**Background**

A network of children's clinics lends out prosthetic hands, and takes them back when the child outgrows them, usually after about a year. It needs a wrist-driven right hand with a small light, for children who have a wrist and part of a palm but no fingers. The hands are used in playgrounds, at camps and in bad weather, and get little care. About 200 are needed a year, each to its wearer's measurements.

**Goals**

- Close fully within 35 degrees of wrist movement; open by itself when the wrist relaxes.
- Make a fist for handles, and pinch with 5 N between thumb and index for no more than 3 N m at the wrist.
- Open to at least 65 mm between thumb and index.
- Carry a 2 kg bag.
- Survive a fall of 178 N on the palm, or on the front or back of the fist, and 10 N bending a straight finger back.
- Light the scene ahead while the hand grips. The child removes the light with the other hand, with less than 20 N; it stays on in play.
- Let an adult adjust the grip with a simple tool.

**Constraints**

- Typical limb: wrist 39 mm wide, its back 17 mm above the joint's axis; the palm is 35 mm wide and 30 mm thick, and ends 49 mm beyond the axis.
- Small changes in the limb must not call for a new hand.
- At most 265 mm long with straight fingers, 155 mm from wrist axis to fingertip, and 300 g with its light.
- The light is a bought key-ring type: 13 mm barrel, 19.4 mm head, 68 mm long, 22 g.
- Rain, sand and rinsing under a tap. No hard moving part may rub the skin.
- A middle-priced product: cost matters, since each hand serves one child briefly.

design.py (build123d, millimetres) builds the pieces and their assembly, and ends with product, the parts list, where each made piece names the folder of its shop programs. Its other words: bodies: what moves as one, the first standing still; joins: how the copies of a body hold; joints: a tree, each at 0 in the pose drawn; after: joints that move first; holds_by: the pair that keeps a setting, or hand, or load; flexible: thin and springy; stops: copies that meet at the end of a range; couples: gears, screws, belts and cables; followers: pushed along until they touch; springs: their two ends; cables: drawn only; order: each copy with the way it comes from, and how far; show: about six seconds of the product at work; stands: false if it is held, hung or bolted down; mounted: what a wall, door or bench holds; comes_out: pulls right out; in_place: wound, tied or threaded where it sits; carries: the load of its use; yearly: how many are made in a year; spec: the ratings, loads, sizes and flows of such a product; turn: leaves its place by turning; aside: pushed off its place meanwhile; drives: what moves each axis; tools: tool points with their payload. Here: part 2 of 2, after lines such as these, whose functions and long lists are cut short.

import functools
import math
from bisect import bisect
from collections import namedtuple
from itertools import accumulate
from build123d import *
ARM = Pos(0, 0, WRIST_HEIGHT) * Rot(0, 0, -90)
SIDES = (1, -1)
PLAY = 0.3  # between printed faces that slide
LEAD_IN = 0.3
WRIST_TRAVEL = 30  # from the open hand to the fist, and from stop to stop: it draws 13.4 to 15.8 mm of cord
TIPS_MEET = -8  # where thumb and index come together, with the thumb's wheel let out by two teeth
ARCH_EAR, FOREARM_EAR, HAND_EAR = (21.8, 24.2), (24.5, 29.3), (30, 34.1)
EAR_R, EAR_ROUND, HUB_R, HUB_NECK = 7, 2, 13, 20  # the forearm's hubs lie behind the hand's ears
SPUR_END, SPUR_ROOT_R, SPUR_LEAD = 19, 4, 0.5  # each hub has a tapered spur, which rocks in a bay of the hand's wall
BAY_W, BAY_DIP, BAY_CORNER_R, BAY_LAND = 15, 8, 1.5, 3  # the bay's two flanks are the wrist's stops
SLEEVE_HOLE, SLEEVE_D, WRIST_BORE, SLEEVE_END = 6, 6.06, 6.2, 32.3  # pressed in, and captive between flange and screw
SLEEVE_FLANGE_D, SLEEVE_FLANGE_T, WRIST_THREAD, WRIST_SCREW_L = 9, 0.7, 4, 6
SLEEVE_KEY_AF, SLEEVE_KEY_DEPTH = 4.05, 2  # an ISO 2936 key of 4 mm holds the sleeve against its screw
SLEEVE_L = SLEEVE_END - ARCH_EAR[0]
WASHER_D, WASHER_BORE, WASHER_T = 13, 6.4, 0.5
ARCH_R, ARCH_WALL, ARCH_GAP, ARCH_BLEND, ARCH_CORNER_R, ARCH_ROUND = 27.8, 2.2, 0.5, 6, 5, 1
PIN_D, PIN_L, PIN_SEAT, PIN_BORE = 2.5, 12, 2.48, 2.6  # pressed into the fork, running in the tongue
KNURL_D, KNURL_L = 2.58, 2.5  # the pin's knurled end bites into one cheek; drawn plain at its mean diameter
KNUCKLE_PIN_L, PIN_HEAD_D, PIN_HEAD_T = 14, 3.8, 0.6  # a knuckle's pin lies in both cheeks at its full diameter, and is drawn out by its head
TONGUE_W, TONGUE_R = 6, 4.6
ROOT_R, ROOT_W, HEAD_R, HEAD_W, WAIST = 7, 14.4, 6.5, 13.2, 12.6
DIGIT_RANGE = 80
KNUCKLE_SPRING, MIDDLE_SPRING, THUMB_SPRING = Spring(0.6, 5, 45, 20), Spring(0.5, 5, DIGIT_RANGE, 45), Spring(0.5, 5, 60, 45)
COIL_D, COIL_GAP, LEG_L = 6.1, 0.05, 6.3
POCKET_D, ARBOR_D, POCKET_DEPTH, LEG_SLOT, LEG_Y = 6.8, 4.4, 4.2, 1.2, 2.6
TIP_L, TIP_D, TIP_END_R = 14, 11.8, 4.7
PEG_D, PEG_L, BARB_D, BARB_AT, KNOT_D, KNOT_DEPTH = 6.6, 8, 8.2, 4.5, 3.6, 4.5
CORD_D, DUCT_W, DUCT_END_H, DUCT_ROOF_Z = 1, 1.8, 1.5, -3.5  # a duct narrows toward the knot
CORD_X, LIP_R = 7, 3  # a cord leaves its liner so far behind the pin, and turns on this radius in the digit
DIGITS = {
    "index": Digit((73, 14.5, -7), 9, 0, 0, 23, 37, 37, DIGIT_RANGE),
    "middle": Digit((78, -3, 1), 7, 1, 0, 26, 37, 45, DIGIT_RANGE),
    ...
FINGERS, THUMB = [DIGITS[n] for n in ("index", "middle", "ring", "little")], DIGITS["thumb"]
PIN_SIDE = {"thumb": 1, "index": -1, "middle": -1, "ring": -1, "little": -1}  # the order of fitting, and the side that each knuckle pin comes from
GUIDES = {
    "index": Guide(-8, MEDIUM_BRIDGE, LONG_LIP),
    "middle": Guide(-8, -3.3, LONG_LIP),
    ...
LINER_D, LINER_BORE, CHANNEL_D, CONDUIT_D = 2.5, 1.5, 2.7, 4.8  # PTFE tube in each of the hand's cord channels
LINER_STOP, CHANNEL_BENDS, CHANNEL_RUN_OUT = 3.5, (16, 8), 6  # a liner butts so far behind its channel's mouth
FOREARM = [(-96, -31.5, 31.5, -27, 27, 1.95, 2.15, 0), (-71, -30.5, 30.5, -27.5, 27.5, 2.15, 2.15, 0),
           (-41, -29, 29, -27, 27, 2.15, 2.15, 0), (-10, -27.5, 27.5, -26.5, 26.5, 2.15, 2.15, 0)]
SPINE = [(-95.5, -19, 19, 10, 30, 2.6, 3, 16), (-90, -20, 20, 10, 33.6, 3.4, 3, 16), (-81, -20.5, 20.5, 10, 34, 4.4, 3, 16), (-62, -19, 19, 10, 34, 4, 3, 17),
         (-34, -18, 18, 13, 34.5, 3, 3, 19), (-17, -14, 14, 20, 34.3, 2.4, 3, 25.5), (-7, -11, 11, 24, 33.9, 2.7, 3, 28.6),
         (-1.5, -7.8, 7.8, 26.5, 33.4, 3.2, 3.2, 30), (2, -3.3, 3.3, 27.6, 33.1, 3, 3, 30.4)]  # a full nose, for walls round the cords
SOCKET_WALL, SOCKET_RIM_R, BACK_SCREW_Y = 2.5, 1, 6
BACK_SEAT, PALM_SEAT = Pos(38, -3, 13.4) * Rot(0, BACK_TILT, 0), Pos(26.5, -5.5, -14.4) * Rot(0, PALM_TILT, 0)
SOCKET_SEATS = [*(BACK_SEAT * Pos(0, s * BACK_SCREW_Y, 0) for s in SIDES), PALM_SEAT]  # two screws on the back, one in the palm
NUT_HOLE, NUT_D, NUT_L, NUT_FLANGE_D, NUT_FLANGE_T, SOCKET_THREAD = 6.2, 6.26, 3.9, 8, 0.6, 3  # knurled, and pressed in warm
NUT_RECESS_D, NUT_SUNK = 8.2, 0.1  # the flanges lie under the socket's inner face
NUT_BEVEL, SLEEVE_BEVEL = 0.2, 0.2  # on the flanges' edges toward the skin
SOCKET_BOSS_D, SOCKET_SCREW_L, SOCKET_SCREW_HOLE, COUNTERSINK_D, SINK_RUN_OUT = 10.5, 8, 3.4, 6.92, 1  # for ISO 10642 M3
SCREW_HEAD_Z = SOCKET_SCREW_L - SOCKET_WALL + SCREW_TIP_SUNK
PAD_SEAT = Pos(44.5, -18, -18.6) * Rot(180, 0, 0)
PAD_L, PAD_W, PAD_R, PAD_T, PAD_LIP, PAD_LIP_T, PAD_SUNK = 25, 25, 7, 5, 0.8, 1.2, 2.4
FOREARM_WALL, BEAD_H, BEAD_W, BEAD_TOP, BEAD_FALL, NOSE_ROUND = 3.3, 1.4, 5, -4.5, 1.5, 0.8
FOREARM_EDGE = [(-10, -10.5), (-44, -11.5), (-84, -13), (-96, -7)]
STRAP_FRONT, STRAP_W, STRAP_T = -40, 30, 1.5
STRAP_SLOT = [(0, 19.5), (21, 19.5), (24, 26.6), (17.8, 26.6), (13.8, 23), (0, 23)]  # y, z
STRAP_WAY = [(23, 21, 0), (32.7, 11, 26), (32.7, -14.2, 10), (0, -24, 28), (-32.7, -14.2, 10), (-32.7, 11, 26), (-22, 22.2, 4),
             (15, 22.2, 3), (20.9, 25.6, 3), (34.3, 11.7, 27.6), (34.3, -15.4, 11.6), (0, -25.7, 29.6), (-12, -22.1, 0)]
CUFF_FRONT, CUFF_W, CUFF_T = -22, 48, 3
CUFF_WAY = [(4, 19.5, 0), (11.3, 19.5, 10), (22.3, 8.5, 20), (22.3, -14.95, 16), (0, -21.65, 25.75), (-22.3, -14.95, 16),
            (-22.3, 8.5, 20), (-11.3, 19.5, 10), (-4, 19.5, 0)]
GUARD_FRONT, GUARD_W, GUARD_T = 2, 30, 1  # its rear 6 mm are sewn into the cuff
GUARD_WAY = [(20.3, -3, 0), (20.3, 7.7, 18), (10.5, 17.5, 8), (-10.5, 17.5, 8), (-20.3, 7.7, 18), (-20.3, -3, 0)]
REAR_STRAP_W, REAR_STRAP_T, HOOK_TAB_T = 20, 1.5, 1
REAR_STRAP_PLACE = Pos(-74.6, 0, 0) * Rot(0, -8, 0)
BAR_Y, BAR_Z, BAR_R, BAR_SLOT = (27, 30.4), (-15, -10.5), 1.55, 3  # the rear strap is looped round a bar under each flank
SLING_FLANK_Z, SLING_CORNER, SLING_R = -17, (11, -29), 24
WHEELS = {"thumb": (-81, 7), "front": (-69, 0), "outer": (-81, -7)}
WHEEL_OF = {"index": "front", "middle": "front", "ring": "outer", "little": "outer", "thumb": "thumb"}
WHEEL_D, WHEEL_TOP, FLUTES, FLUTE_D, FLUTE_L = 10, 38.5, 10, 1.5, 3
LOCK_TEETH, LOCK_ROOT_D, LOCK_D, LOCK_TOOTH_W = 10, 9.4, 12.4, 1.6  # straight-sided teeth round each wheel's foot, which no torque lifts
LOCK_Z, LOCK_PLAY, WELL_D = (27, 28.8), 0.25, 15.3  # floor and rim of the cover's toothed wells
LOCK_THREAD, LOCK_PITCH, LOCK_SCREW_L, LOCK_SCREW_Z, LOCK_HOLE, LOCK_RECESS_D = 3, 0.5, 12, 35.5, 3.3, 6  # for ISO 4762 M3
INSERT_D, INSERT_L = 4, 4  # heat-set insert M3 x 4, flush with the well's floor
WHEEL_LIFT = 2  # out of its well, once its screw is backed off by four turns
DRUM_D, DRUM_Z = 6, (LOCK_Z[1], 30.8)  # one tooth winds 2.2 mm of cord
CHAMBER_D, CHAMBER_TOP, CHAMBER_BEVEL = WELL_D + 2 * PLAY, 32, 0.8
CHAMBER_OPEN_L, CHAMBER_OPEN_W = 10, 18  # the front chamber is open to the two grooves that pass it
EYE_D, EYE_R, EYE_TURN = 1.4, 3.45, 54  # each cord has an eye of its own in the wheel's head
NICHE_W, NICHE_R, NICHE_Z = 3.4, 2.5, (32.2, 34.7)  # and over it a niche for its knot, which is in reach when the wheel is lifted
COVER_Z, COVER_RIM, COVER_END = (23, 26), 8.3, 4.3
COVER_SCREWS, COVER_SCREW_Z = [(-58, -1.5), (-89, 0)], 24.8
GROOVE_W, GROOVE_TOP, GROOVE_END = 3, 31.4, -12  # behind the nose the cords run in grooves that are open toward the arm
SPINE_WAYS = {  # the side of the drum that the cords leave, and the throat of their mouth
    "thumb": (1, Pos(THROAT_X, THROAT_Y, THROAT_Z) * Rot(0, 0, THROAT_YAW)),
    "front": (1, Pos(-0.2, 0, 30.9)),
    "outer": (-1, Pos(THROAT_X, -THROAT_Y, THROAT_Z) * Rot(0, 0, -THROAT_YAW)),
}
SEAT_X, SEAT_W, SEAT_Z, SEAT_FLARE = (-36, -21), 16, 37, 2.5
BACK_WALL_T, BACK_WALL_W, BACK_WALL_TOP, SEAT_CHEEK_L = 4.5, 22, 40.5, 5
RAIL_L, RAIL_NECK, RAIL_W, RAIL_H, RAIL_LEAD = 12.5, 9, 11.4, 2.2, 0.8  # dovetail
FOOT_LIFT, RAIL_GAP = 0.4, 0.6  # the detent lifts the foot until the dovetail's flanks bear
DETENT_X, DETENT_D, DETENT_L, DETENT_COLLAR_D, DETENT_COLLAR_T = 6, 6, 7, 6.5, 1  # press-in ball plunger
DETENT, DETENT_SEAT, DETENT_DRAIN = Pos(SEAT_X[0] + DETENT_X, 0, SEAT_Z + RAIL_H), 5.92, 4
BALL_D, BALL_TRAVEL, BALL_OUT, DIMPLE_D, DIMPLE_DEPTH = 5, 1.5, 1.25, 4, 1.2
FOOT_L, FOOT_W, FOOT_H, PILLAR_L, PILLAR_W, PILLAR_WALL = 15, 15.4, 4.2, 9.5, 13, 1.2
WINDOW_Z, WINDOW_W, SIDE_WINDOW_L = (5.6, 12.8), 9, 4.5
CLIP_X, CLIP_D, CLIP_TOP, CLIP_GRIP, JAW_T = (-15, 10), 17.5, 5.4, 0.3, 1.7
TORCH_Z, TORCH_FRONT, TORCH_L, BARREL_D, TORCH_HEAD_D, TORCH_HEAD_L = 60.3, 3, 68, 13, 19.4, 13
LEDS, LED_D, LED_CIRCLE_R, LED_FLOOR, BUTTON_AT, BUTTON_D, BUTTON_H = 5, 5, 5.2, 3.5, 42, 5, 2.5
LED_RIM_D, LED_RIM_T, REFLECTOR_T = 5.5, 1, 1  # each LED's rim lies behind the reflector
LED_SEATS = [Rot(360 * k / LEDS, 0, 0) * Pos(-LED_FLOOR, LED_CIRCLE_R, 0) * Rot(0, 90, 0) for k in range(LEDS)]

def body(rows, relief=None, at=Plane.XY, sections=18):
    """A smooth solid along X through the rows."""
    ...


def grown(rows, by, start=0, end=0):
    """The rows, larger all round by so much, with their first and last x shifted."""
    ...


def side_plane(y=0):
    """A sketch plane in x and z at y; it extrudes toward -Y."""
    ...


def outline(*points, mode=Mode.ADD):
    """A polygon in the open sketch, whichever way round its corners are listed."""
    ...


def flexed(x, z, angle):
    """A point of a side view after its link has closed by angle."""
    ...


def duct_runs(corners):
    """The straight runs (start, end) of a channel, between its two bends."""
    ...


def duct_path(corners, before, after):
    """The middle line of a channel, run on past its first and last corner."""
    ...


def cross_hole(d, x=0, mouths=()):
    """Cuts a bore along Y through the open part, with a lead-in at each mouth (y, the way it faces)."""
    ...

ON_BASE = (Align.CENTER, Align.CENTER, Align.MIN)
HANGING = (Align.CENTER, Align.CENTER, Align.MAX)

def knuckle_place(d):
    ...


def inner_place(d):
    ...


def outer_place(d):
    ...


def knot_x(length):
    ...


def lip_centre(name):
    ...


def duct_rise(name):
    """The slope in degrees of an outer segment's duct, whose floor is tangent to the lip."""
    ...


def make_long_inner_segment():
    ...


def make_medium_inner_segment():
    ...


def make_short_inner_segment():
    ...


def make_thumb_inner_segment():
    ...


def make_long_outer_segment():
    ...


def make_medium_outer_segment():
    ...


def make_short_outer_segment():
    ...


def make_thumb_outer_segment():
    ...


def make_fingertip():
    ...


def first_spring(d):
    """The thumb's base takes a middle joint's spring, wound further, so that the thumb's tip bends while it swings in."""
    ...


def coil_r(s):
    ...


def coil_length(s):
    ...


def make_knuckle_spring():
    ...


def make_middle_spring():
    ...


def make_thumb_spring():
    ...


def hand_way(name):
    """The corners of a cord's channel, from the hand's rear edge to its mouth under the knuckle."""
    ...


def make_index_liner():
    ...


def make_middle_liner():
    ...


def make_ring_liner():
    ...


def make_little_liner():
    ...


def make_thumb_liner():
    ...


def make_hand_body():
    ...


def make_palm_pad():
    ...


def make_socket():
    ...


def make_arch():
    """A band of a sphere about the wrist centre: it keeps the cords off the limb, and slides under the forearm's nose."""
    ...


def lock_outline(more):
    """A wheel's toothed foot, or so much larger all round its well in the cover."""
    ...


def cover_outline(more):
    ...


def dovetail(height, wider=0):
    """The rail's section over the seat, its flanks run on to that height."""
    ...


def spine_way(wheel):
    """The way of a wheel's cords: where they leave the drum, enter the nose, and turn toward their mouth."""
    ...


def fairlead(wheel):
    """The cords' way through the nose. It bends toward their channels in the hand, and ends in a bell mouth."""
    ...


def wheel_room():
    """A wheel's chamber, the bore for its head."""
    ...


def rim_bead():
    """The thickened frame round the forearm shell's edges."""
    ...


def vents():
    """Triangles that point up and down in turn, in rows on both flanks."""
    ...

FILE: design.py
def make_forearm_shell():
    rear, front = FOREARM[0][0], FOREARM[-1][0]
    with BuildPart() as shell:
        add(body(FOREARM, sections=6))
        add(rim_bead())
        spine = body(SPINE, sections=30)
        add(spine.fillet(NOSE_ROUND, spine.faces().sort_by(Axis.X)[-1].edges()))
        add(body(grown(FOREARM, -FOREARM_WALL, -1, 1), sections=6), mode=Mode.SUBTRACT)
        with BuildSketch(side_plane()) as below:
            outline((0, FOREARM_EDGE[0][1]), *FOREARM_EDGE[1:], (rear - 4, FOREARM_EDGE[-1][1] + 2), (rear - 4, -40), (0, -40))
            fillet(below.vertices().sort_by_distance(FOREARM_EDGE[-2])[0], 20)
        extrude(amount=40, both=True, mode=Mode.SUBTRACT)
        Sphere(ARCH_R + ARCH_GAP, rotation=(90, 0, 0), mode=Mode.SUBTRACT)

        # Ears, each a solid hub with a spur. Its upper flank meets the bay's in the fist and its lower in the open hand; both run out in a relief
        flanks = ((1, BAY_DIP), (-1, BAY_DIP - WRIST_TRAVEL))
        root, tip = (math.sqrt(r ** 2 - (BAY_W / 2) ** 2) for r in (HUB_R, SPUR_END))
        upper, lower = ([flexed(x, way * BAY_W / 2, angle) for x in (0, tip)] for way, angle in flanks)
        reliefs = [flexed(root, way * (BAY_W / 2 + SPUR_ROOT_R), angle) for way, angle in flanks]
        for s in SIDES:
            with BuildSketch(side_plane(s * FOREARM_EAR[1])):
                with BuildLine():
                    Polyline(*upper[::-1], *lower)
                    RadiusArc(upper[1], lower[1], SPUR_END)
                make_face()
                Circle(HUB_R)
                with Locations(*reliefs):
                    Circle(SPUR_ROOT_R, mode=Mode.SUBTRACT)
                outline((0, HUB_R - 0.5), (front - 1, HUB_NECK / 2), (front - BEAD_W + 1, EAR_R), (front - BEAD_W - 3, 4), (front - BEAD_W - 3, -EAR_R),
                        (front - 1, -HUB_NECK / 2), (0, 0.5 - HUB_R))
            extrude(amount=s * (FOREARM_EAR[1] - FOREARM_EAR[0]))
        chamfer(shell.edges().filter_by(GeomType.CIRCLE).group_by(Axis.X)[-1], SPUR_LEAD)
        cross_hole(WRIST_BORE, 0, [(s * FOREARM_EAR[0], -s) for s in SIDES])

        # Accessory seat: a platform that flares into the spine, back wall with its cheeks, dovetail with a tapered nose, and the detent's bore
        for z, flare in ((SEAT_Z, 0), (SEAT_Z - 1.2, 0), (SEAT_Z - 5.5, SEAT_FLARE), (SEAT_Z - 8, SEAT_FLARE)):
            with BuildSketch(Plane.XY.offset(z)):
                with Locations((sum(SEAT_X) / 2 - 0.8, 0)):
                    RectangleRounded(SEAT_X[1] - SEAT_X[0] + 1.6 + 2 * flare, SEAT_W + 2 * flare, 1.5 + 2 * flare)
        loft(ruled=True)
        with BuildSketch(Plane.XY.offset(BACK_WALL_TOP)):
            with Locations((SEAT_X[0] - BACK_WALL_T, 0)):
                RectangleRounded(BACK_WALL_T + SEAT_CHEEK_L, BACK_WALL_W, 1, align=(Align.MIN, Align.CENTER))
            with Locations((SEAT_X[0], 0)):
                Rectangle(SEAT_CHEEK_L, SEAT_W, align=(Align.MIN, Align.CENTER), mode=Mode.SUBTRACT)
        extrude(amount=-10)
        fillet(shell.edges().group_by(Axis.Z)[-1], 0.6)
        for x, lead in ((0, 0), (RAIL_L - 2 * RAIL_LEAD, 0), (RAIL_L, RAIL_LEAD)):
            with BuildSketch(Plane.YZ.offset(SEAT_X[0] + x)):
                with Locations((0, SEAT_Z)):
                    outline(*dovetail(RAIL_H - lead / 2, -lead))
        loft(ruled=True)
        with Locations(DETENT):
            Cylinder(DETENT_SEAT / 2, DETENT_L, align=HANGING, mode=Mode.SUBTRACT)
            Cylinder(DETENT_COLLAR_D / 2 + 0.2, DETENT_COLLAR_T, align=HANGING, mode=Mode.SUBTRACT)
            Cylinder(DETENT_DRAIN / 2, 3 * DETENT_L, align=HANGING, mode=Mode.SUBTRACT)  # drains it, and lets a punch at it

        # Tensioner chamber and cord grooves, open from inside the shell, and the fairleads of the nose
        extrude(Plane.XY.offset(COVER_Z[0]) * cover_outline(1.4), amount=4)
        extrude(Plane.XY.offset(COVER_Z[1]) * cover_outline(PLAY), amount=-9, mode=Mode.SUBTRACT)
        for x, y in WHEELS.values():
            add(Pos(x, y, 0) * wheel_room(), mode=Mode.SUBTRACT)
        with BuildSketch(Plane.XY.offset(CHAMBER_TOP)):
            outline(*WHEELS.values())
        extrude(amount=-8, mode=Mode.SUBTRACT)
        with Locations(*((x, y, COVER_Z[1]) for x, y in COVER_SCREWS)):
            Cylinder(1.7 / 2, 6, align=ON_BASE, mode=Mode.SUBTRACT)  # pilot of a 2.2 mm tapping screw
        for wheel in WHEELS:
            drum, nose, _ = spine_way(wheel)
            with BuildSketch(Plane.XY.offset(GROOVE_TOP)):
                SlotCenterPoint(((drum.X + nose.X) / 2, (drum.Y + nose.Y) / 2), (nose.X, nose.Y), GROOVE_W)
            extrude(amount=-11, mode=Mode.SUBTRACT)
            add(fairlead(wheel), mode=Mode.SUBTRACT)
        with Locations((*WHEELS["front"], GROOVE_TOP)):
            Box(CHAMBER_OPEN_L, CHAMBER_OPEN_W, GROOVE_TOP - COVER_Z[1], align=HANGING, mode=Mode.SUBTRACT)

        # Strap slots, and the rear strap's bars between their posts
        with BuildSketch(Plane.YZ.offset(STRAP_FRONT + 1)):
            for s in SIDES:
                outline(*((s * y, z) for y, z in STRAP_SLOT))
        extrude(amount=-STRAP_W - 2, mode=Mode.SUBTRACT)
        post_x = STRAP_FRONT - STRAP_W - 0.5
        feet = [(REAR_STRAP_PLACE * Pos(x, 0, BAR_Z[0])).position.Z - 0.5 for x in (0, -REAR_STRAP_W)]
        for s in SIDES:
            with BuildSketch(side_plane(s * BAR_Y[1])):
                outline((post_x, BEAD_TOP - BEAD_FALL), (post_x, feet[0] + 1), (post_x - 1, feet[0]), (rear + 2, feet[1]), (rear + 0.2, feet[1] + 3),
                        (rear + 0.2, FOREARM_EDGE[-1][1] + 1), (rear + BEAD_W - 1, FOREARM_EDGE[-1][1] + 1), (rear + BEAD_W, BEAD_TOP - BEAD_FALL - 0.5))
            extrude(amount=s * (BAR_Y[1] - BAR_Y[0]))
        across = Plane(REAR_STRAP_PLACE * Pos(-REAR_STRAP_W / 2, 0, 0) * Plane.YZ.location)
        with BuildSketch(across):
            with Locations((0, BAR_Z[1] + BAR_SLOT)):
                Rectangle(3 * BAR_Y[1], 20, align=(Align.CENTER, Align.MAX))
        extrude(amount=REAR_STRAP_W / 2 + 0.5, both=True, mode=Mode.SUBTRACT)
        with BuildSketch(across):
            with Locations(*((s * sum(BAR_Y) / 2, sum(BAR_Z) / 2) for s in SIDES)):
                RectangleRounded(BAR_Y[1] - BAR_Y[0], BAR_Z[1] - BAR_Z[0], BAR_R)
        extrude(amount=REAR_STRAP_W / 2 + 1, both=True)
        add(vents(), mode=Mode.SUBTRACT)
    return shell.part


def make_tension_wheel():
    """Fluted head, cord drum and toothed foot in one. The teeth take the cords' torque; the screw only keeps the foot in its well."""
    bore, recess, (foot, rim) = LOCK_HOLE / 2, LOCK_RECESS_D / 2, LOCK_Z
    with BuildPart() as wheel:
        with BuildSketch(side_plane()):
            outline((bore, foot), (LOCK_D / 2 - LEAD_IN, foot), (LOCK_D / 2, foot + LEAD_IN), (LOCK_D / 2, rim),
                    (DRUM_D / 2, rim), (DRUM_D / 2, DRUM_Z[1]), (WHEEL_D / 2, DRUM_Z[1]), (WHEEL_D / 2, WHEEL_TOP - LEAD_IN),
                    (WHEEL_D / 2 - LEAD_IN, WHEEL_TOP), (recess, WHEEL_TOP), (recess, LOCK_SCREW_Z), (bore, LOCK_SCREW_Z))
        revolve(axis=Axis.Z)
        with BuildSketch(Plane.XY.offset(foot)):
            Circle(LOCK_D)
            add(lock_outline(0), mode=Mode.SUBTRACT)
        extrude(amount=rim - foot, mode=Mode.SUBTRACT)
        with BuildSketch(Plane.XY.offset(WHEEL_TOP)):
            with PolarLocations(WHEEL_D / 2 + 0.1, FLUTES):
                Circle(FLUTE_D / 2)
        extrude(amount=-FLUTE_L, mode=Mode.SUBTRACT)

        # Two anchors, one for each cord: an eye up from the drum, and a niche for the stopper knot
        with Locations(*(Rot(0, 0, s * EYE_TURN) for s in SIDES)):
            with Locations((EYE_R, 0, rim)):
                Cylinder(EYE_D / 2, NICHE_Z[0] - rim, align=ON_BASE, mode=Mode.SUBTRACT)
            with Locations((NICHE_R, 0, NICHE_Z[0])):
                Box(WHEEL_D / 2, NICHE_W, NICHE_Z[1] - NICHE_Z[0], align=(Align.MIN, Align.CENTER, Align.MIN), mode=Mode.SUBTRACT)
    return wheel.part


def make_tensioner_cover():
    """Closes the chamber, and carries a toothed well and a threaded insert for each wheel."""
    with BuildPart() as cover:
        extrude(Plane.XY.offset(COVER_Z[0]) * cover_outline(0), amount=COVER_Z[1] - COVER_Z[0])
        chamfer(cover.edges().group_by(Axis.Z)[-1], LEAD_IN)
        with BuildSketch(Plane.XY.offset(COVER_Z[1])):
            outline(*WHEELS.values())
            with Locations(*WHEELS.values()):
                Circle(WELL_D / 2)
        extrude(amount=LOCK_Z[1] - COVER_Z[1])
        with BuildSketch(Plane.XY.offset(LOCK_Z[0])):
            with Locations(*WHEELS.values()):
                add(lock_outline(LOCK_PLAY))
        extrude(amount=LOCK_Z[1] - LOCK_Z[0], mode=Mode.SUBTRACT)
        with Locations(*((x, y, LOCK_Z[0]) for x, y in WHEELS.values())):
            Cylinder(INSERT_D / 2, INSERT_L, align=HANGING, mode=Mode.SUBTRACT)
        with Locations(*((x, y, COVER_SCREW_Z) for x, y in COVER_SCREWS)):  # heads sunk clear of the arm
            Cylinder(2.3, 3, align=HANGING, mode=Mode.SUBTRACT)
            Cylinder(1.25, 6, mode=Mode.SUBTRACT)
    return cover.part


def band_runs(way, out=0):
    """The straight runs (start, end) between the bends of a band, on its middle line or out to the left of it."""
    corners = [Vector(y, z) for y, z, _ in way]
    headings = [(b - a).normalized() for a, b in zip(corners, corners[1:])]
    reach = [0, *(r * math.tan(math.radians(a.get_angle(b)) / 2) for (_, _, r), a, b in zip(way[1:], headings, headings[1:])), 0]
    return [(corners[k] + h * reach[k] + Vector(-h.Y, h.X) * out, corners[k + 1] - h * reach[k + 1] + Vector(-h.Y, h.X) * out)
            for k, h in enumerate(headings)]


def band(way, thickness, width):
    """A strip laid round the arm, from x = 0 back."""
    faces = [band_runs(way, s * thickness / 2) for s in SIDES]
    with BuildPart() as strip:
        with BuildSketch(Plane.YZ):
            with BuildLine():
                for runs in faces:
                    for start, end in runs:
                        Line(start, end)
                    for (start, end), (following, _) in zip(runs, runs[1:]):
                        TangentArc(end, following, tangent=end - start)
                Line(*(runs[0][0] for runs in faces))
                Line(*(runs[-1][1] for runs in faces))
            make_face()
        extrude(amount=width, dir=(-1, 0, 0))
    return strip.part


def make_strap():
    """Hook-and-loop strap: round the arm, through both slots, and closed on itself on the thumb side."""
    return band(STRAP_WAY, STRAP_T, STRAP_W)


def sling(side, out, start):
    """Half of the rear strap's way under the arm, or of a layer so far outside it: from y = start along the slope, and on to the middle."""
    y, z = SLING_CORNER
    slope = math.atan2(SLING_FLANK_Z - z, BAR_Y[0] - REAR_STRAP_T / 2 - y)
    y, z = y + out * math.tan(slope / 2), z - out
    return [(side * start, z + (start - y) * math.tan(slope), 3 if out else 7), (side * y, z, SLING_R + out), (side * 0.5, z, 0)]


def rear_strap_way():
    """Sewn round the bar on the thumb side; on the other it is drawn tight round the bar, and its hook tab closes on its own back."""
    t, halves = REAR_STRAP_T, []
    inside, outside, top = BAR_Y[0] - t / 2, BAR_Y[1] + t / 2, BAR_Z[1] + t / 2
    for s, out in zip(SIDES, (t + 0.1, t + HOOK_TAB_T)):
        halves.append([*sling(s, 0, inside)[1::-1], (s * inside, top, BAR_R + t / 2), (s * outside, top, BAR_R + t / 2), *sling(s, out, outside)])
    return [*halves[0][::-1], *halves[1]]


def hook_tab_way():
    return sling(-1, (REAR_STRAP_T + HOOK_TAB_T) / 2, BAR_Y[0] - REAR_STRAP_T)


def make_rear_strap():
    return band(rear_strap_way(), REAR_STRAP_T, REAR_STRAP_W)


def make_hook_tab():
    return band(hook_tab_way(), HOOK_TAB_T, REAR_STRAP_W)


def make_cuff():
    """Padded cotton, sewn into the strap."""
    return band(CUFF_WAY, CUFF_T, CUFF_W)


def make_wrist_guard():
    """Smooth cloth over the back of the wrist, between the skin and the moving arch."""
    return band(GUARD_WAY, GUARD_T, GUARD_W)


def make_flashlight_holder():
    """Built on the seat, from its back wall: a foot with the dovetail, a windowed pillar and a sprung clip."""
    axis_z = TORCH_Z - SEAT_Z
    from_back = (Align.MIN, Align.CENTER, Align.MIN)
    with BuildPart() as holder:
        with Locations((0, 0, FOOT_LIFT)):
            Box(FOOT_L, FOOT_W, FOOT_H - FOOT_LIFT, align=from_back)
        fillet(holder.edges().filter_by(Axis.Z).group_by(Axis.X)[-1], 1.5)
        chamfer(holder.edges().group_by(Axis.Z)[-1], 0.5)
        with BuildSketch(Plane.XY.offset(FOOT_LIFT)):
            with Locations((PILLAR_L / 2, 0)):
                RectangleRounded(PILLAR_L, PILLAR_W, 0.8)
        extrude(amount=axis_z - BARREL_D / 4)
        with BuildSketch(side_plane()):  # a sill blends the pillar into the foot
            outline((PILLAR_L, WINDOW_Z[0]), (PILLAR_L + 2, FOOT_H), (PILLAR_L, FOOT_H))
        extrude(amount=PILLAR_W / 2 - 0.8, both=True)
        with BuildSketch(Plane.YZ.offset(CLIP_X[0])) as jaws:
            with Locations((0, axis_z)):
                Circle(CLIP_D / 2)
            with Locations((0, axis_z + CLIP_TOP)):
                Rectangle(CLIP_D, CLIP_D, align=(Align.CENTER, Align.MIN), mode=Mode.SUBTRACT)
            fillet(jaws.vertices().group_by(Axis.Y)[-1], 1.2)
        extrude(amount=CLIP_X[1] - CLIP_X[0])
        bore = (BARREL_D - CLIP_GRIP) / 2
        with BuildSketch(Plane.XY.offset(axis_z)):
            outline((CLIP_X[0], 0), (CLIP_X[0], bore + 0.5), (CLIP_X[0] + 1, bore), (CLIP_X[1] - 1, bore), (CLIP_X[1], bore + 0.5), (CLIP_X[1], 0))
        revolve(axis=Axis((0, 0, axis_z), (1, 0, 0)), mode=Mode.SUBTRACT)
        with BuildSketch(Plane.YZ.offset(CLIP_X[0] + 2.5)):  # a sunk panel thins each jaw, so that it springs
            with Locations((0, axis_z - 0.8)):
                Rectangle(CLIP_D + 2, 7)
            with Locations((0, axis_z)):
                Circle(bore + JAW_T, mode=Mode.SUBTRACT)
        extrude(amount=CLIP_X[1] - CLIP_X[0] - 5, mode=Mode.SUBTRACT)
        with Locations((PILLAR_WALL, 0, WINDOW_Z[0])):
            Box(PILLAR_L, WINDOW_W, WINDOW_Z[1] - WINDOW_Z[0], align=from_back, mode=Mode.SUBTRACT)
        with Locations((PILLAR_L / 2, 0, WINDOW_Z[0])):
            Box(SIDE_WINDOW_L, FOOT_W, WINDOW_Z[1] - WINDOW_Z[0], align=ON_BASE, mode=Mode.SUBTRACT)

        # The groove has a flared mouth. The ball bears on the rear edge of its dimple, and so draws the foot against the back wall
        for x, lead in ((0, RAIL_LEAD), (2 * RAIL_LEAD, 0), (RAIL_L + 2 * PLAY, 0)):
            with BuildSketch(Plane.YZ.offset(x)):
                (y0, z0), (y1, z1) = dovetail(RAIL_H + RAIL_GAP)[1:3]
                outline((-y0 - lead, z0), (y0 + lead, z0), (y1, z1 + lead), (-y1, z1 + lead))
        loft(ruled=True, mode=Mode.SUBTRACT)
        bite = BALL_OUT - RAIL_GAP
        with Locations((DETENT_X + DIMPLE_D / 2 - math.sqrt(bite * (BALL_D - bite)), 0, RAIL_H + RAIL_GAP)):
            Cylinder(DIMPLE_D / 2, DIMPLE_DEPTH, align=ON_BASE, mode=Mode.SUBTRACT)
    return holder.part


# Turned and cut hardware

def flanged_sleeve(d, length, flange_d, flange_t, bevel, thread):
    with BuildPart() as sleeve:
        with BuildSketch(side_plane()):
            outline((thread / 2, 0), (flange_d / 2 - bevel, 0), (flange_d / 2, bevel), (flange_d / 2, flange_t), (d / 2, flange_t),
                    (d / 2, length - LEAD_IN), (d / 2 - LEAD_IN, length), (thread / 2, length))
        revolve(axis=Axis.Z)
    return sleeve.part


def make_wrist_sleeve():
    with BuildPart() as sleeve:
        add(flanged_sleeve(SLEEVE_D, SLEEVE_L, SLEEVE_FLANGE_D, SLEEVE_FLANGE_T, SLEEVE_BEVEL, WRIST_THREAD))
        with BuildSketch():
            RegularPolygon(SLEEVE_KEY_AF / 2, 6, major_radius=False)
        extrude(amount=SLEEVE_KEY_DEPTH, mode=Mode.SUBTRACT)
    return sleeve.part


def make_socket_nut():
    return flanged_sleeve(NUT_D, NUT_L, NUT_FLANGE_D, NUT_FLANGE_T, NUT_BEVEL, SOCKET_THREAD)


def make_wrist_washer():
    with BuildPart() as washer:
        with BuildSketch():
            Circle(WASHER_D / 2)
            Circle(WASHER_BORE / 2, mode=Mode.SUBTRACT)
        extrude(amount=WASHER_T)
    return washer.part


# Bought parts

def hinge_pin(length):
    with BuildPart() as pin:
        Cylinder(PIN_D / 2, length, align=ON_BASE)
        chamfer(pin.edges().filter_by(GeomType.CIRCLE), 0.25)
        with Locations((0, 0, length - 0.25)):
            Cylinder(KNURL_D / 2, KNURL_L - 0.25, align=HANGING)
    return pin.part


def make_digit_pin():
    return hinge_pin(PIN_L)


def make_knuckle_pin():
    with BuildPart() as pin:
        add(hinge_pin(KNUCKLE_PIN_L))
        with Locations((0, 0, KNUCKLE_PIN_L)):
            Cylinder(KNURL_D / 2, KNURL_L, align=HANGING)
            Cylinder(PIN_HEAD_D / 2, PIN_HEAD_T, align=ON_BASE)
        fillet(pin.edges().sort_by(Axis.Z)[-1], PIN_HEAD_T / 2)
    return pin.part


def screw(d, length, head, socket_af):
    """A screw from its head's outline (r, z)."""
    # Every head is drawn in cones and with a hexagon socket
    top = head[-1][1]
    with BuildPart() as fastener:
        with BuildSketch(side_plane()):
            outline((0, -length), (0.4 * d, -length), (d / 2, 0.1 * d - length), *head, (0, top))
        revolve(axis=Axis.Z)
        with BuildSketch(Plane.XY.offset(top)):
            RegularPolygon(socket_af / 2, 6, major_radius=False)
        extrude(amount=-0.6 * socket_af, mode=Mode.SUBTRACT)
    return fastener.part


def make_wrist_screw():
    return screw(WRIST_THREAD, WRIST_SCREW_L, [(2, 0), (3.8, 0), (3.8, 0.35), (3.4, 0.95), (2.6, 1.65), (1.55, 2.2)], 2.5)


def make_socket_screw():
    return screw(SOCKET_THREAD, SOCKET_SCREW_L, [(1.5, -1.86), (3.36, 0)], 2)


def make_cover_screw():
    return screw(2.2, 6.5, [(1.1, 0), (2.1, 0), (2.1, 1.05), (1.4, 1.8)], 1.5)


def make_lock_screw():
    return screw(LOCK_THREAD, LOCK_SCREW_L, [(1.5, 0), (2.75, 0), (2.75, 2.7), (2.5, 3)], 2.5)


def make_lock_insert():
    # Its knurls are left undrawn
    with BuildPart() as insert:
        with BuildSketch():
            Circle(INSERT_D / 2)
            Circle(LOCK_THREAD / 2, mode=Mode.SUBTRACT)
        extrude(amount=-INSERT_L)
    return insert.part


def make_detent_sleeve():
    # Its spring and the rim that is rolled over the ball are left undrawn
    with BuildPart() as sleeve:
        Cylinder(DETENT_D / 2, DETENT_L, align=HANGING)
        chamfer(sleeve.edges().sort_by(Axis.Z)[0], LEAD_IN)
        Cylinder(DETENT_COLLAR_D / 2, DETENT_COLLAR_T, align=HANGING)
        Cylinder(BALL_D / 2 + 0.03, DETENT_L - 0.6, align=HANGING, mode=Mode.SUBTRACT)
    return sleeve.part


def make_detent_ball():
    with BuildPart() as ball:
        Sphere(BALL_D / 2)
    return ball.part


def make_flashlight():
    """Along -X from its face: bezel, head, tapered neck, barrel with the button, and a grooved tail cap."""
    head, barrel = TORCH_HEAD_D / 2, BARREL_D / 2
    with BuildPart() as torch:
        with BuildSketch():
            outline((-1.5, 0), (-1.5, 1.2), (-0.5, 1.2), (-0.5, 2.2), (-LED_FLOOR, 2.2), (-LED_FLOOR, head - 1.7), (0, head - 1.5), (0, head - 0.6),
                    (-0.8, head), (-TORCH_HEAD_L, head), (-TORCH_HEAD_L - 2, head - 0.6), (-TORCH_HEAD_L - 6, barrel + 0.6), (-TORCH_HEAD_L - 9, barrel),
                    (1 - TORCH_L, barrel), (-TORCH_L, barrel - 1), (-TORCH_L, 0))
            with Locations(*((x - TORCH_L, barrel) for x in (3, 5, 7)), (-4, head)):
                Circle(0.4, mode=Mode.SUBTRACT)
        revolve(axis=Axis.X)
        with Locations((-BUTTON_AT, 0, 0)):
            Cylinder(BUTTON_D / 2, barrel + BUTTON_H, align=ON_BASE)
        fillet(torch.faces().filter_by(Plane.XY).sort_by(Axis.Z)[-1].edges(), 1.2)
        add([seat * make_flashlight_led() for seat in LED_SEATS], mode=Mode.SUBTRACT)
    return torch.part


def make_flashlight_led():
    with BuildPart() as led:
        with Locations((0, 0, -REFLECTOR_T)):
            Cylinder(LED_D / 2, LED_FLOOR + REFLECTOR_T, align=ON_BASE)
            Cylinder(LED_RIM_D / 2, LED_RIM_T, align=HANGING)
        fillet(led.edges().group_by(Axis.Z)[-1], LED_D / 2 - 0.2)
    return led.part


# Places of the copies, about the wrist centre
TORCH = Pos(TORCH_FRONT, 0, TORCH_Z)


def pivot_place(side, y):
    return Pos(0, side * y, 0) * Rot(-90 * side, 0, 0)


def knuckle_spring_place(d):
    return inner_place(d) * Rot(0, -first_spring(d).angle, 0) * Pos(0, LEG_Y - coil_length(first_spring(d)), 0)


def middle_spring_place(d):
    return inner_place(d) * Pos(d.inner, -LEG_Y, 0)


if __name__ == "__main__":
    index, middle, ring, little = FINGERS
    medium_inner, long_outer, fingertip = make_medium_inner_segment(), make_long_outer_segment(), make_fingertip()
    pin, knuckle_pin, knuckle_spring, middle_spring = make_digit_pin(), make_knuckle_pin(), make_knuckle_spring(), make_middle_spring()
    wheel, lock_screw, lock_insert, cover_screw, led = make_tension_wheel(), make_lock_screw(), make_lock_insert(), make_cover_screw(), make_flashlight_led()
    sleeve, washer, wrist_screw, nut, socket_screw = make_wrist_sleeve(), make_wrist_washer(), make_wrist_screw(), make_socket_nut(), make_socket_screw()
    assembly = Compound(children=[
        ARM * make_forearm_shell(),  # Forearm shell-1
        *[ARM * Pos(x, y, 0) * wheel for x, y in WHEELS.values()],  # Tension wheel
        *[ARM * Pos(x, y, LOCK_SCREW_Z) * lock_screw for x, y in WHEELS.values()],  # Lock screw
        *[ARM * Pos(x, y, LOCK_Z[0]) * lock_insert for x, y in WHEELS.values()],  # Lock insert
        ARM * make_tensioner_cover(),  # Tensioner cover-1
        *[ARM * Pos(x, y, COVER_SCREW_Z) * Rot(180, 0, 0) * cover_screw for x, y in COVER_SCREWS],  # Cover screw
        ARM * Pos(STRAP_FRONT, 0, 0) * make_strap(),  # Strap-1
        ARM * Pos(CUFF_FRONT, 0, 0) * make_cuff(),  # Cuff-1
        ARM * Pos(GUARD_FRONT, 0, 0) * make_wrist_guard(),  # Wrist guard-1
        ARM * REAR_STRAP_PLACE * make_rear_strap(),  # Rear strap-1
        ARM * REAR_STRAP_PLACE * make_hook_tab(),  # Hook tab-1
        ARM * DETENT * make_detent_sleeve(),  # Detent sleeve-1
        ARM * DETENT * Pos(0, 0, BALL_OUT - BALL_D / 2) * make_detent_ball(),  # Detent ball-1
        ARM * Pos(SEAT_X[0], 0, SEAT_Z) * make_flashlight_holder(),  # Flashlight holder-1
        ARM * TORCH * make_flashlight(),  # Flashlight-1
        *[ARM * TORCH * seat * led for seat in LED_SEATS],  # Flashlight LED
        ARM * make_hand_body(),  # Hand body-1
        ARM * make_index_liner(),  # Index liner-1
        ARM * make_middle_liner(),  # Middle liner-1
        ARM * make_ring_liner(),  # Ring liner-1

        ARM * make_little_liner(),  # Little liner-1
        ARM * make_thumb_liner(),  # Thumb liner-1
        ARM * make_arch(),  # Arch-1
        *[ARM * pivot_place(s, ARCH_EAR[0]) * sleeve for s in SIDES],  # Wrist sleeve
        *[ARM * pivot_place(s, HAND_EAR[0] - WASHER_T) * washer for s in SIDES],  # Wrist washer
        *[ARM * pivot_place(s, SLEEVE_END) * wrist_screw for s in SIDES],  # Wrist screw
        ARM * make_socket(),  # Socket-1
        *[ARM * seat * Pos(0, 0, NUT_SUNK - SOCKET_WALL) * nut for seat in SOCKET_SEATS],  # Socket nut
        *[ARM * seat * Pos(0, 0, SCREW_HEAD_Z) * socket_screw for seat in SOCKET_SEATS],  # Socket screw
        ARM * PAD_SEAT * make_palm_pad(),  # Palm pad-1
        ARM * inner_place(middle) * make_long_inner_segment(),  # Long inner segment-1
        *[ARM * inner_place(d) * medium_inner for d in (index, ring)],  # Medium inner segment
        ARM * inner_place(little) * make_short_inner_segment(),  # Short inner segment-1
        ARM * inner_place(THUMB) * make_thumb_inner_segment(),  # Thumb inner segment-1
        *[ARM * outer_place(d) * long_outer for d in (index, middle)],  # Long outer segment
        ARM * outer_place(ring) * make_medium_outer_segment(),  # Medium outer segment-1
        ARM * outer_place(little) * make_short_outer_segment(),  # Short outer segment-1
        ARM * outer_place(THUMB) * make_thumb_outer_segment(),  # Thumb outer segment-1
        *[ARM * outer_place(d) * Pos(d.outer - TIP_L, 0, 0) * fingertip for d in DIGITS.values()],  # Fingertip
        *[ARM * inner_place(d) * pivot_place(PIN_SIDE[name], ROOT_W / 2 - KNUCKLE_PIN_L) * knuckle_pin for name, d in DIGITS.items()],  # Knuckle pin
        *[ARM * outer_place(d) * pivot_place(1, -PIN_L / 2) * pin for d in DIGITS.values()],  # Digit pin
        *[ARM * knuckle_spring_place(d) * knuckle_spring for d in FINGERS],  # Knuckle spring
        *[ARM * middle_spring_place(d) * middle_spring for d in FINGERS],  # Middle spring
        ARM * knuckle_spring_place(THUMB) * middle_spring,  # Middle spring-5
        ARM * middle_spring_place(THUMB) * make_thumb_spring(),  # Thumb spring-1
    ])


PAINT = "#66706a paint"
PLUNGER = "press-in ball plunger 6 x 7 with collar, stainless, 5.5 to 11.5 N"
FLASHLIGHT = "key-ring flashlight 4.5 V 0.3 W, five LEDs and pointer, with its cells and push switch"


def made(name, material, finish, **more):
    return {name: {"folder": name.lower().replace(" ", "_"), "material": material, "finish": finish, **more}}


def at(place, *point):
    """A point of a placed piece, in the product's frame."""
    return [round(v, 3) for v in (ARM * place * Pos(*point)).position]


def along(place, *way):
    """A direction or a move of a placed piece, in the product's frame."""
    return [round(v, 5) for v in (ARM * place * Pos(*way)).position - (ARM * place).position]


WRIST = Pos()
LINERS = [f"{name.title()} liner-1" for name in DIGITS]
UNLOCKED, TOOTH = 360 * WHEEL_LIFT / LOCK_PITCH, 360 / LOCK_TEETH
Copies = namedtuple("Copies", "inner outer tip knuckle_pin middle_pin knuckle_spring middle_spring")
COPIES = {
    name: Copies(inner, outer, f"Fingertip-{k}", f"Knuckle pin-{k}", f"Digit pin-{k}",
                 *((f"Middle spring-{k}", "Thumb spring-1") if name == "thumb" else (f"Knuckle spring-{k}", f"Middle spring-{k}")))
    for k, (name, inner, outer) in enumerate([
        ("index", "Medium inner segment-1", "Long outer segment-1"),
        ("middle", "Long inner segment-1", "Long outer segment-2"),
        ("ring", "Medium inner segment-2", "Medium outer segment-1"),
        ("little", "Short inner segment-1", "Short outer segment-1"),
        ("thumb", "Thumb inner segment-1", "Thumb outer segment-1")], 1)}


def copies(piece, count):
    return [f"{piece}-{k + 1}" for k in range(count)]


def digit_joints(name):
    d = DIGITS[name]
    return [{"name": f"{name} {joint}", "type": "hinge", "on": on, "moves": moves, "at": at(place, 0, 0, 0), "axis": along(place, 0, 1, 0), "range": [-angle, DIGIT_RANGE - angle]}
            for joint, on, moves, place, angle in (("knuckle", "hand", f"{name} inner", inner_place(d), d.knuckle),
                                                   ("joint", f"{name} inner", f"{name} outer", outer_place(d), d.middle))]


def digit_springs(name):
    d, c = DIGITS[name], COPIES[name]
    return [{"copy": copy, "from": [first, at(place, -LEG_L, 0, coil_r(s))],
             "to": [second, at(place * Rot(0, s.angle, 0), LEG_L, coil_length(s), coil_r(s))]}
            for copy, first, second, place, s in (
                (c.knuckle_spring, "hand", f"{name} inner", knuckle_spring_place(d), first_spring(d)),
                (c.middle_spring, f"{name} inner", f"{name} outer", middle_spring_place(d), THUMB_SPRING if d is THUMB else MIDDLE_SPRING))]


def cord(name):
    """From its knot in the wheel, round the drum, along the spine, over the arch, through its liner, and over bridge and lip to its knot in the digit."""
    d, wheel = DIGITS[name], WHEEL_OF[name]
    beside = {"index": 1, "middle": -1, "ring": 1, "little": -1, "thumb": 0}[name] * CORD_D / 2
    hub, (side, throat), r = Pos(*WHEELS[wheel], 0), SPINE_WAYS[wheel], (DRUM_D + CORD_D) / 2
    wrap, over = 270 + (EYE_TURN if beside <= 0 else -EYE_TURN), (0, 0, LIP_R + CORD_D / 2)
    points = [(f"{wheel} wheel", hub * Rot(0, 0, side * wrap), (0, side * EYE_R, z), DOWN) for z in (NICHE_Z[0], DRUM_Z[1])]
    points += [(f"{wheel} wheel" if turn else "forearm", hub * Rot(0, 0, side * turn), (0, side * r, sum(DRUM_Z) / 2 + beside), FORWARD)
               for turn in reversed(range(0, wrap, 60))]
    drum, entry, _ = spine_way(wheel)
    points.append(("forearm", WRIST, entry + Vector(0, beside, 0), (entry - drum).normalized()))
    points.append(("forearm", throat, (0, beside, 0), FORWARD))
    nose, mouth = (throat * Pos(1, beside, 0)).position, hand_way(name)[0]
    points.append(("forearm", WRIST, nose + (mouth - nose) * 0.08, (mouth - nose).normalized()))
    points += [("hand", WRIST, p, (b - a).normalized()) for a, b in duct_runs(hand_way(name)) for p in (a, b)]
    bridge = inner_place(d) * Pos(d.inner / 2, 0, GUIDES[name].bridge - LIP_R)
    points += [(f"{name} inner", bridge * Rot(0, turn, 0), over, FORWARD) for turn in (-30, 30)]
    lip, rise = outer_place(d) * Pos(lip_centre(name).X, 0, lip_centre(name).Y), duct_rise(name)
    points += [(f"{name} outer", lip * Rot(0, -turn, 0), over, FORWARD) for turn in (40, rise)]
    points.append((f"{name} outer", outer_place(d) * Pos(knot_x(d.outer), 0, 0) * Rot(0, -rise, 0), (0, 0, 0), FORWARD))
    return {"d": CORD_D, "finish": "#a9ab98 plastic", "through": [[link, at(place, *p), along(place, *way)] for link, place, p, way in points]}


def step(put, place, way, travel):
    return {"put": put, "from": along(place, *way), "travel": travel}


def digit_group(name):
    d, c = DIGITS[name], COPIES[name]
    return {"group": name, "steps": [
        {"put": [c.outer]},
        step([c.middle_spring], inner_place(d), (0, -1, 0), 12),
        step([c.inner], inner_place(d) * Rot(0, 40, 0), (-1, 0, 0), 20),
        step([c.middle_pin], inner_place(d), (0, 1, 0), 16)]}


def digit_steps(name, pin_side):
    d, c = DIGITS[name], COPIES[name]
    return [{"put": [c.knuckle_spring], "path": [along(inner_place(d), 0, POCKET_DEPTH, 0), along(inner_place(d), 16, 0, 0), along(WRIST, 40, 0, 0)]},
            {"put": [f"@{name}"], "path": [along(inner_place(d), 4, 0, 0), along(Rot(0, 0, d.yaw), 12, 0, 0), along(WRIST, 40, 0, 0)]},
            step([c.knuckle_pin], inner_place(d), (0, pin_side, 0), 50)]


FORWARD, BACK, UP, DOWN = (1, 0, 0), (-1, 0, 0), (0, 0, 1), (0, 0, -1)

product = {
    "name": "Child's wrist-driven hand prosthesis with flashlight",
    "yearly": 200,
    "pieces": {
        **made("Forearm shell", "PA12", PAINT), **made("Hand body", "PA12", PAINT), **made("Arch", "PA12", PAINT),
        **made("Long inner segment", "PA12", PAINT), **made("Medium inner segment", "PA12", PAINT), **made("Short inner segment", "PA12", PAINT),
        **made("Long outer segment", "PA12", PAINT), **made("Medium outer segment", "PA12", PAINT), **made("Short outer segment", "PA12", PAINT),
        **made("Thumb inner segment", "PA12", PAINT), **made("Thumb outer segment", "PA12", PAINT),
        **made("Tension wheel", "PA12", "#9a9c96 plastic"), **made("Tensioner cover", "PA12", "#9a9c96 plastic"),
        **made("Flashlight holder", "PA12", "#0c48c0 plastic"),
        **made("Socket", "PETG", "white plastic"),
        **made("Fingertip", "silicone", "#5c605e rubber"), **made("Palm pad", "silicone", "#5c605e rubber"),
        **made("Strap", "fabric", "#232126 fabric"), **made("Cuff", "fabric", "#141416 fabric"), **made("Rear strap", "fabric", "#1c2226 fabric"),
        **made("Hook tab", "fabric", "#232126 fabric"), **made("Wrist guard", "fabric", "#c9cbdc fabric"),
        **made("Knuckle spring", "stainless spring steel 301", "stainless steel"), **made("Middle spring", "stainless spring steel 301", "stainless steel"),
        **made("Thumb spring", "stainless spring steel 301", "stainless steel"),
        **made("Wrist sleeve", "stainless steel 303", "stainless steel"), **made("Socket nut", "stainless steel 303", "stainless steel"),
        **made("Wrist washer", "acetal (POM)", "black plastic"),
        "Digit pin": {"bought": "knurled hinge pin 2.5 x 12", "material": "stainless steel 304", "finish": "stainless steel", "grams": 0.46},
        "Knuckle pin": {"bought": "headed knurled hinge pin 2.5 x 14", "material": "stainless steel 304", "finish": "stainless steel", "grams": 0.6},
        "Wrist screw": {"bought": "ISO7380 M4x6", "material": "stainless steel 304", "finish": "stainless steel"},  # with a locking patch
        "Socket screw": {"bought": "ISO10642 M3x8", "material": "stainless steel 304", "finish": "stainless steel"},  # with a locking patch
        "Lock screw": {"bought": "ISO4762 M3x12", "material": "stainless steel 304", "finish": "stainless steel"},  # with a locking patch
        "Lock insert": {"bought": "INSERT M3x4", "material": "brass C360", "finish": "brass"},
        "Detent sleeve": {"bought": PLUNGER, "material": "stainless steel 303", "finish": "stainless steel", "grams": 0.5},
        "Detent ball": {"bought": PLUNGER, "material": "stainless steel 420", "finish": "stainless steel", "grams": 0.5},
        **{f"{name.title()} liner": {"bought": f"PTFE tube {LINER_D} x {LINER_BORE}, cut to {duct_path(hand_way(name), -LINER_STOP, 0).length:.1f}",
                                     "material": "PTFE", "finish": "white plastic", "flexible": True, "grams": 0.3} for name in DIGITS},
        "Cover screw": {"bought": "TAPPING 2.2x6.5", "material": "stainless steel 304", "finish": "stainless steel"},
        "Flashlight": {"bought": FLASHLIGHT, "material": "aluminium", "finish": "chrome", "grams": 21},
        "Flashlight LED": {"bought": FLASHLIGHT, "material": "epoxy", "finish": "white plastic", "grams": 0.2},
    },
    "bodies": {
        "forearm": ["Forearm shell-1"],
        "hand": ["Hand body-1", "Arch-1", "Socket-1", "Palm pad-1", *copies("Socket nut", 3), *copies("Socket screw", 3),
                 *copies("Wrist sleeve", 2), *copies("Wrist screw", 2), *copies("Wrist washer", 2), *LINERS,
                 *(c.knuckle_spring for c in COPIES.values())],
        **{f"{name} inner": [c.inner, c.knuckle_pin, c.middle_pin] for name, c in COPIES.items()},
        **{f"{name} outer": [c.outer, c.tip, c.middle_spring] for name, c in COPIES.items()},
        **{f"{wheel} wheel": [f"Tension wheel-{k}"] for k, wheel in enumerate(WHEELS, 1)},
        **{f"{wheel} screw": [f"Lock screw-{k}"] for k, wheel in enumerate(WHEELS, 1)},
        "holder": ["Flashlight holder-1", "Flashlight-1", *copies("Flashlight LED", LEDS)],
        "ball": ["Detent ball-1"],
    },
    "joins": [
        *[[pin, c.inner, "press"] for c in COPIES.values() for pin in (c.knuckle_pin, c.middle_pin)],
        *[[c.tip, c.outer, "snap"] for c in COPIES.values()],
        *[[sleeve, ear, "press"] for sleeve in copies("Wrist sleeve", 2) for ear in ("Arch-1", "Hand body-1")],
        *[[nut, "Socket-1", "press"] for nut in copies("Socket nut", 3)],
        *[[insert, "Tensioner cover-1", "press"] for insert in copies("Lock insert", 3)],  # pressed in hot
        ["Palm pad-1", "Hand body-1", "snap"],
        ["Detent sleeve-1", "Forearm shell-1", "press"],
        ["Flashlight holder-1", "Flashlight-1", "press"],  # an open clip, drawn unsprung: the barrel spreads each jaw by 0.15
        ["Strap-1", "Forearm shell-1", "tie"],  # wound round the shell and closed on itself by hook and loop
        ["Cuff-1", "Strap-1", "sew"],
        ["Wrist guard-1", "Cuff-1", "sew"],
        ["Rear strap-1", "Forearm shell-1", "sew"],  # in a loop round the thumb side's bar
        ["Hook tab-1", "Rear strap-1", "sew"],
    ],
    "joints": [
        # The hubs' spurs end the wrist's travel both ways. In the fist every digit can still give 25 degrees or more at its first joint, so no cord is a stop.
        {"name": "wrist", "type": "hinge", "on": "forearm", "moves": "hand", "at": at(WRIST, 0, 0, 0), "axis": along(WRIST, 0, 1, 0),
         "range": [-WRIST_TRAVEL, 0], "holds_by": "hand"},
        *[joint for name in DIGITS for joint in digit_joints(name)],
        *[{"name": f"{wheel} lock", "type": "screw", "on": "forearm", "moves": f"{wheel} screw", "at": at(WRIST, x, y, LOCK_Z[0]), "axis": [0, 0, 1],
           "pitch": LOCK_PITCH, "range": [0, 360 * (LOCK_Z[0] + LOCK_SCREW_L - LOCK_SCREW_Z) / LOCK_PITCH], "comes_out": True} for wheel, (x, y) in WHEELS.items()],
        # A wheel has no stop, and turns as far as its drum holds cord
        *[{"name": f"{wheel} tension", "type": "turn-slide", "on": "forearm", "moves": f"{wheel} wheel", "at": at(WRIST, x, y, LOCK_Z[0]), "axis": [0, 0, 1],
           "range": {"slide": [0, WHEEL_LIFT], "turn": [-180, 180]}, "after": {f"{wheel} lock": UNLOCKED, f"{wheel} tension.slide": WHEEL_LIFT},
           "holds_by": [f"Tension wheel-{k}", "Tensioner cover-1"]} for k, (wheel, (x, y)) in enumerate(WHEELS.items(), 1)],
        # One hand pushes the holder on, and pulls it off with 11 to 15 N
        {"name": "holder", "type": "slide", "on": "forearm", "moves": "holder", "at": at(DETENT, 0, 0, 0), "axis": along(WRIST, *FORWARD),
         "range": [0, 3 * FOOT_L], "comes_out": True, "holds_by": ["Detent ball-1", "Flashlight holder-1"]},
        {"name": "detent", "type": "slide", "on": "forearm", "moves": "ball", "at": at(DETENT, 0, 0, 0), "axis": [0, 0, 1],
         "range": [-BALL_OUT, BALL_TRAVEL - BALL_OUT]},
    ],
    "followers": [{"joint": "detent", "between": ["Detent ball-1", "Flashlight holder-1"], "toward": 1}],
    "stops": [{"joint": "wrist", "at": angle, "between": ["Hand body-1", "Forearm shell-1"]} for angle in (-WRIST_TRAVEL, 0)],
    # One cord pulls both joints of a digit, which share its stroke as their springs and the thing gripped allow; listed are the mean ratios
    "couples": [{"follows": f"{name} {joint}", "drive": "wrist", "ratio": angle / WRIST_TRAVEL, "cable": True}
                for name, d in DIGITS.items() for joint, angle in (("knuckle", d.knuckle), ("joint", d.middle))],
    "springs": [spring for name in DIGITS for spring in digit_springs(name)],
    # The hand has no supply, motor or sensor: the wearer's wrist pulls five braided polyethylene cords. The flashlight is a closed unit.
    # Each digit has a cord of its own, with a stopper knot at both ends; the knot in the digit trims it against its neighbour on the same wheel.
    # With all cords just taut in the open hand, the thumb tucks into the fist as drawn; with its wheel let out by two teeth it meets the index in a pinch.
    # The cords are threaded before the cover goes on, and are changed with cover and fingertips off.
    "cables": [cord(name) for name in DIGITS],
    "order": [
        *[digit_group(name) for name in DIGITS],
        {"group": "cover", "steps": [{"put": ["Tensioner cover-1"]}, step(copies("Lock insert", 3), WRIST, UP, 10)]},
        {"group": "cuff", "steps": [{"put": ["Cuff-1"]}, step(["Wrist guard-1"], WRIST, FORWARD, 10)]},
        {"group": "forearm", "steps": [
            {"put": ["Forearm shell-1"]},
            step(copies("Tension wheel", 3), WRIST, DOWN, 55),
            step(["@cover"], WRIST, DOWN, 45),
            step(copies("Cover screw", 2), WRIST, DOWN, 48),
            step(copies("Lock screw", 3), WRIST, UP, 20),
            step(["Detent sleeve-1", "Detent ball-1"], WRIST, UP, 12)]},
        {"group": "socket", "steps": [
            {"put": ["Socket-1"]},
            *[{"put": [nut], "path": [along(seat, 0, 0, -8), along(WRIST, -40, 0, 0)]} for nut, seat in zip(copies("Socket nut", 3), SOCKET_SEATS)]]},
        {"put": ["Hand body-1"]},
        {"put": LINERS, "in_place": "threaded"},
        step(["Palm pad-1"], WRIST, DOWN, 35),
        *[s for name, pin_side in PIN_SIDE.items() for s in digit_steps(name, pin_side)],
        step(["Arch-1"], Rot(0, BAY_DIP, 0), BACK, 30),
        step(["@forearm"], WRIST, BACK, 30),
        step(copies("Wrist washer", 2), WRIST, UP, 40),
        *[{"put": [sleeve], "path": [along(WRIST, 0, -s * 14, 0), along(WRIST, 0, 0, -40)]} for sleeve, s in zip(copies("Wrist sleeve", 2), SIDES)],
        *[step([fastener], WRIST, (0, s, 0), 15) for fastener, s in zip(copies("Wrist screw", 2), SIDES)],
        *[step([COPIES[name].tip], outer_place(d), FORWARD, PEG_L + 1) for name, d in DIGITS.items()],  # over the knots, once the cords are in
        {"put": ["@socket"], "path": [along(PALM_SEAT, 50, 0, 0), along(WRIST, 0, 0, -45)]},
        *[step([fastener], seat, UP, 30) for fastener, seat in zip(copies("Socket screw", 3), SOCKET_SEATS)],
        {"put": ["Strap-1"], "in_place": "threaded"},
        step(["@cuff"], WRIST, BACK, 105),
        *[{"put": [strip], "in_place": "threaded"} for strip in ("Rear strap-1", "Hook tab-1")],  # sewn together beforehand
        {**step(["Flashlight holder-1"], WRIST, FORWARD, 2 * FOOT_L), "aside": {"Detent ball-1": [0, 0, -BALL_OUT]}},
        step(["Flashlight-1", *copies("Flashlight LED", LEDS)], WRIST, FORWARD, 45),
    ],
    "show": [
        {"move": {"wrist": -WRIST_TRAVEL}, "seconds": 1.1},
        {"move": {"wrist": 0}, "seconds": 1.2},
        {"move": {"wrist": -WRIST_TRAVEL}, "seconds": 0.8},
        {"move": {"thumb lock": UNLOCKED}, "seconds": 0.3},
        {"move": {"thumb tension.slide": WHEEL_LIFT}, "seconds": 0.15},
        {"move": {"thumb tension.turn": -2 * TOOTH}, "seconds": 0.3},
        {"move": {"thumb tension.slide": 0}, "seconds": 0.15},
        {"move": {"thumb lock": 0}, "seconds": 0.3},
        {"move": {"wrist": TIPS_MEET}, "seconds": 1},
        {"light": True, "seconds": 1},
    ],
    "drives": [],  # body-powered
    "tools": [{"on": "Palm pad-1", "at": at(PAD_SEAT, 0, 0, PAD_T), "payload_kg": 2}],
    "carries": [{"on": [COPIES[name].outer for name in ("index", "middle", "ring", "little")], "newtons": 20}],
    "spec": {
        "grams": 250,
        "work": [{"drive": "wrist", "by": "hand", "out": "index knuckle", "travel": DIGITS["index"].knuckle, "newtons": 300}],  # N mm: a pinch of 5 N; with thumb, springs and friction, 2.6 N m at the wrist
        "loads": [{"on": "Hand body-1", "newtons": 178, "way": along(WRIST, *BACK), "at": at(knuckle_place(DIGITS["middle"]), TONGUE_R, 0, 0)},  # a fall on the fist
                  {"joint": "wrist", "newton_metres": 13.9},  # the same on the back of the knuckles, against a stop; on the open palm it brings 7.9
                  *[{"on": COPIES[name].outer, "newtons": 10, "way": along(outer_place(DIGITS[name]), *UP)} for name in ("index", "thumb")]],
    },
    "stands": False,
    "mounted": ["Forearm shell-1"],  # strapped to the wearer's arm
}
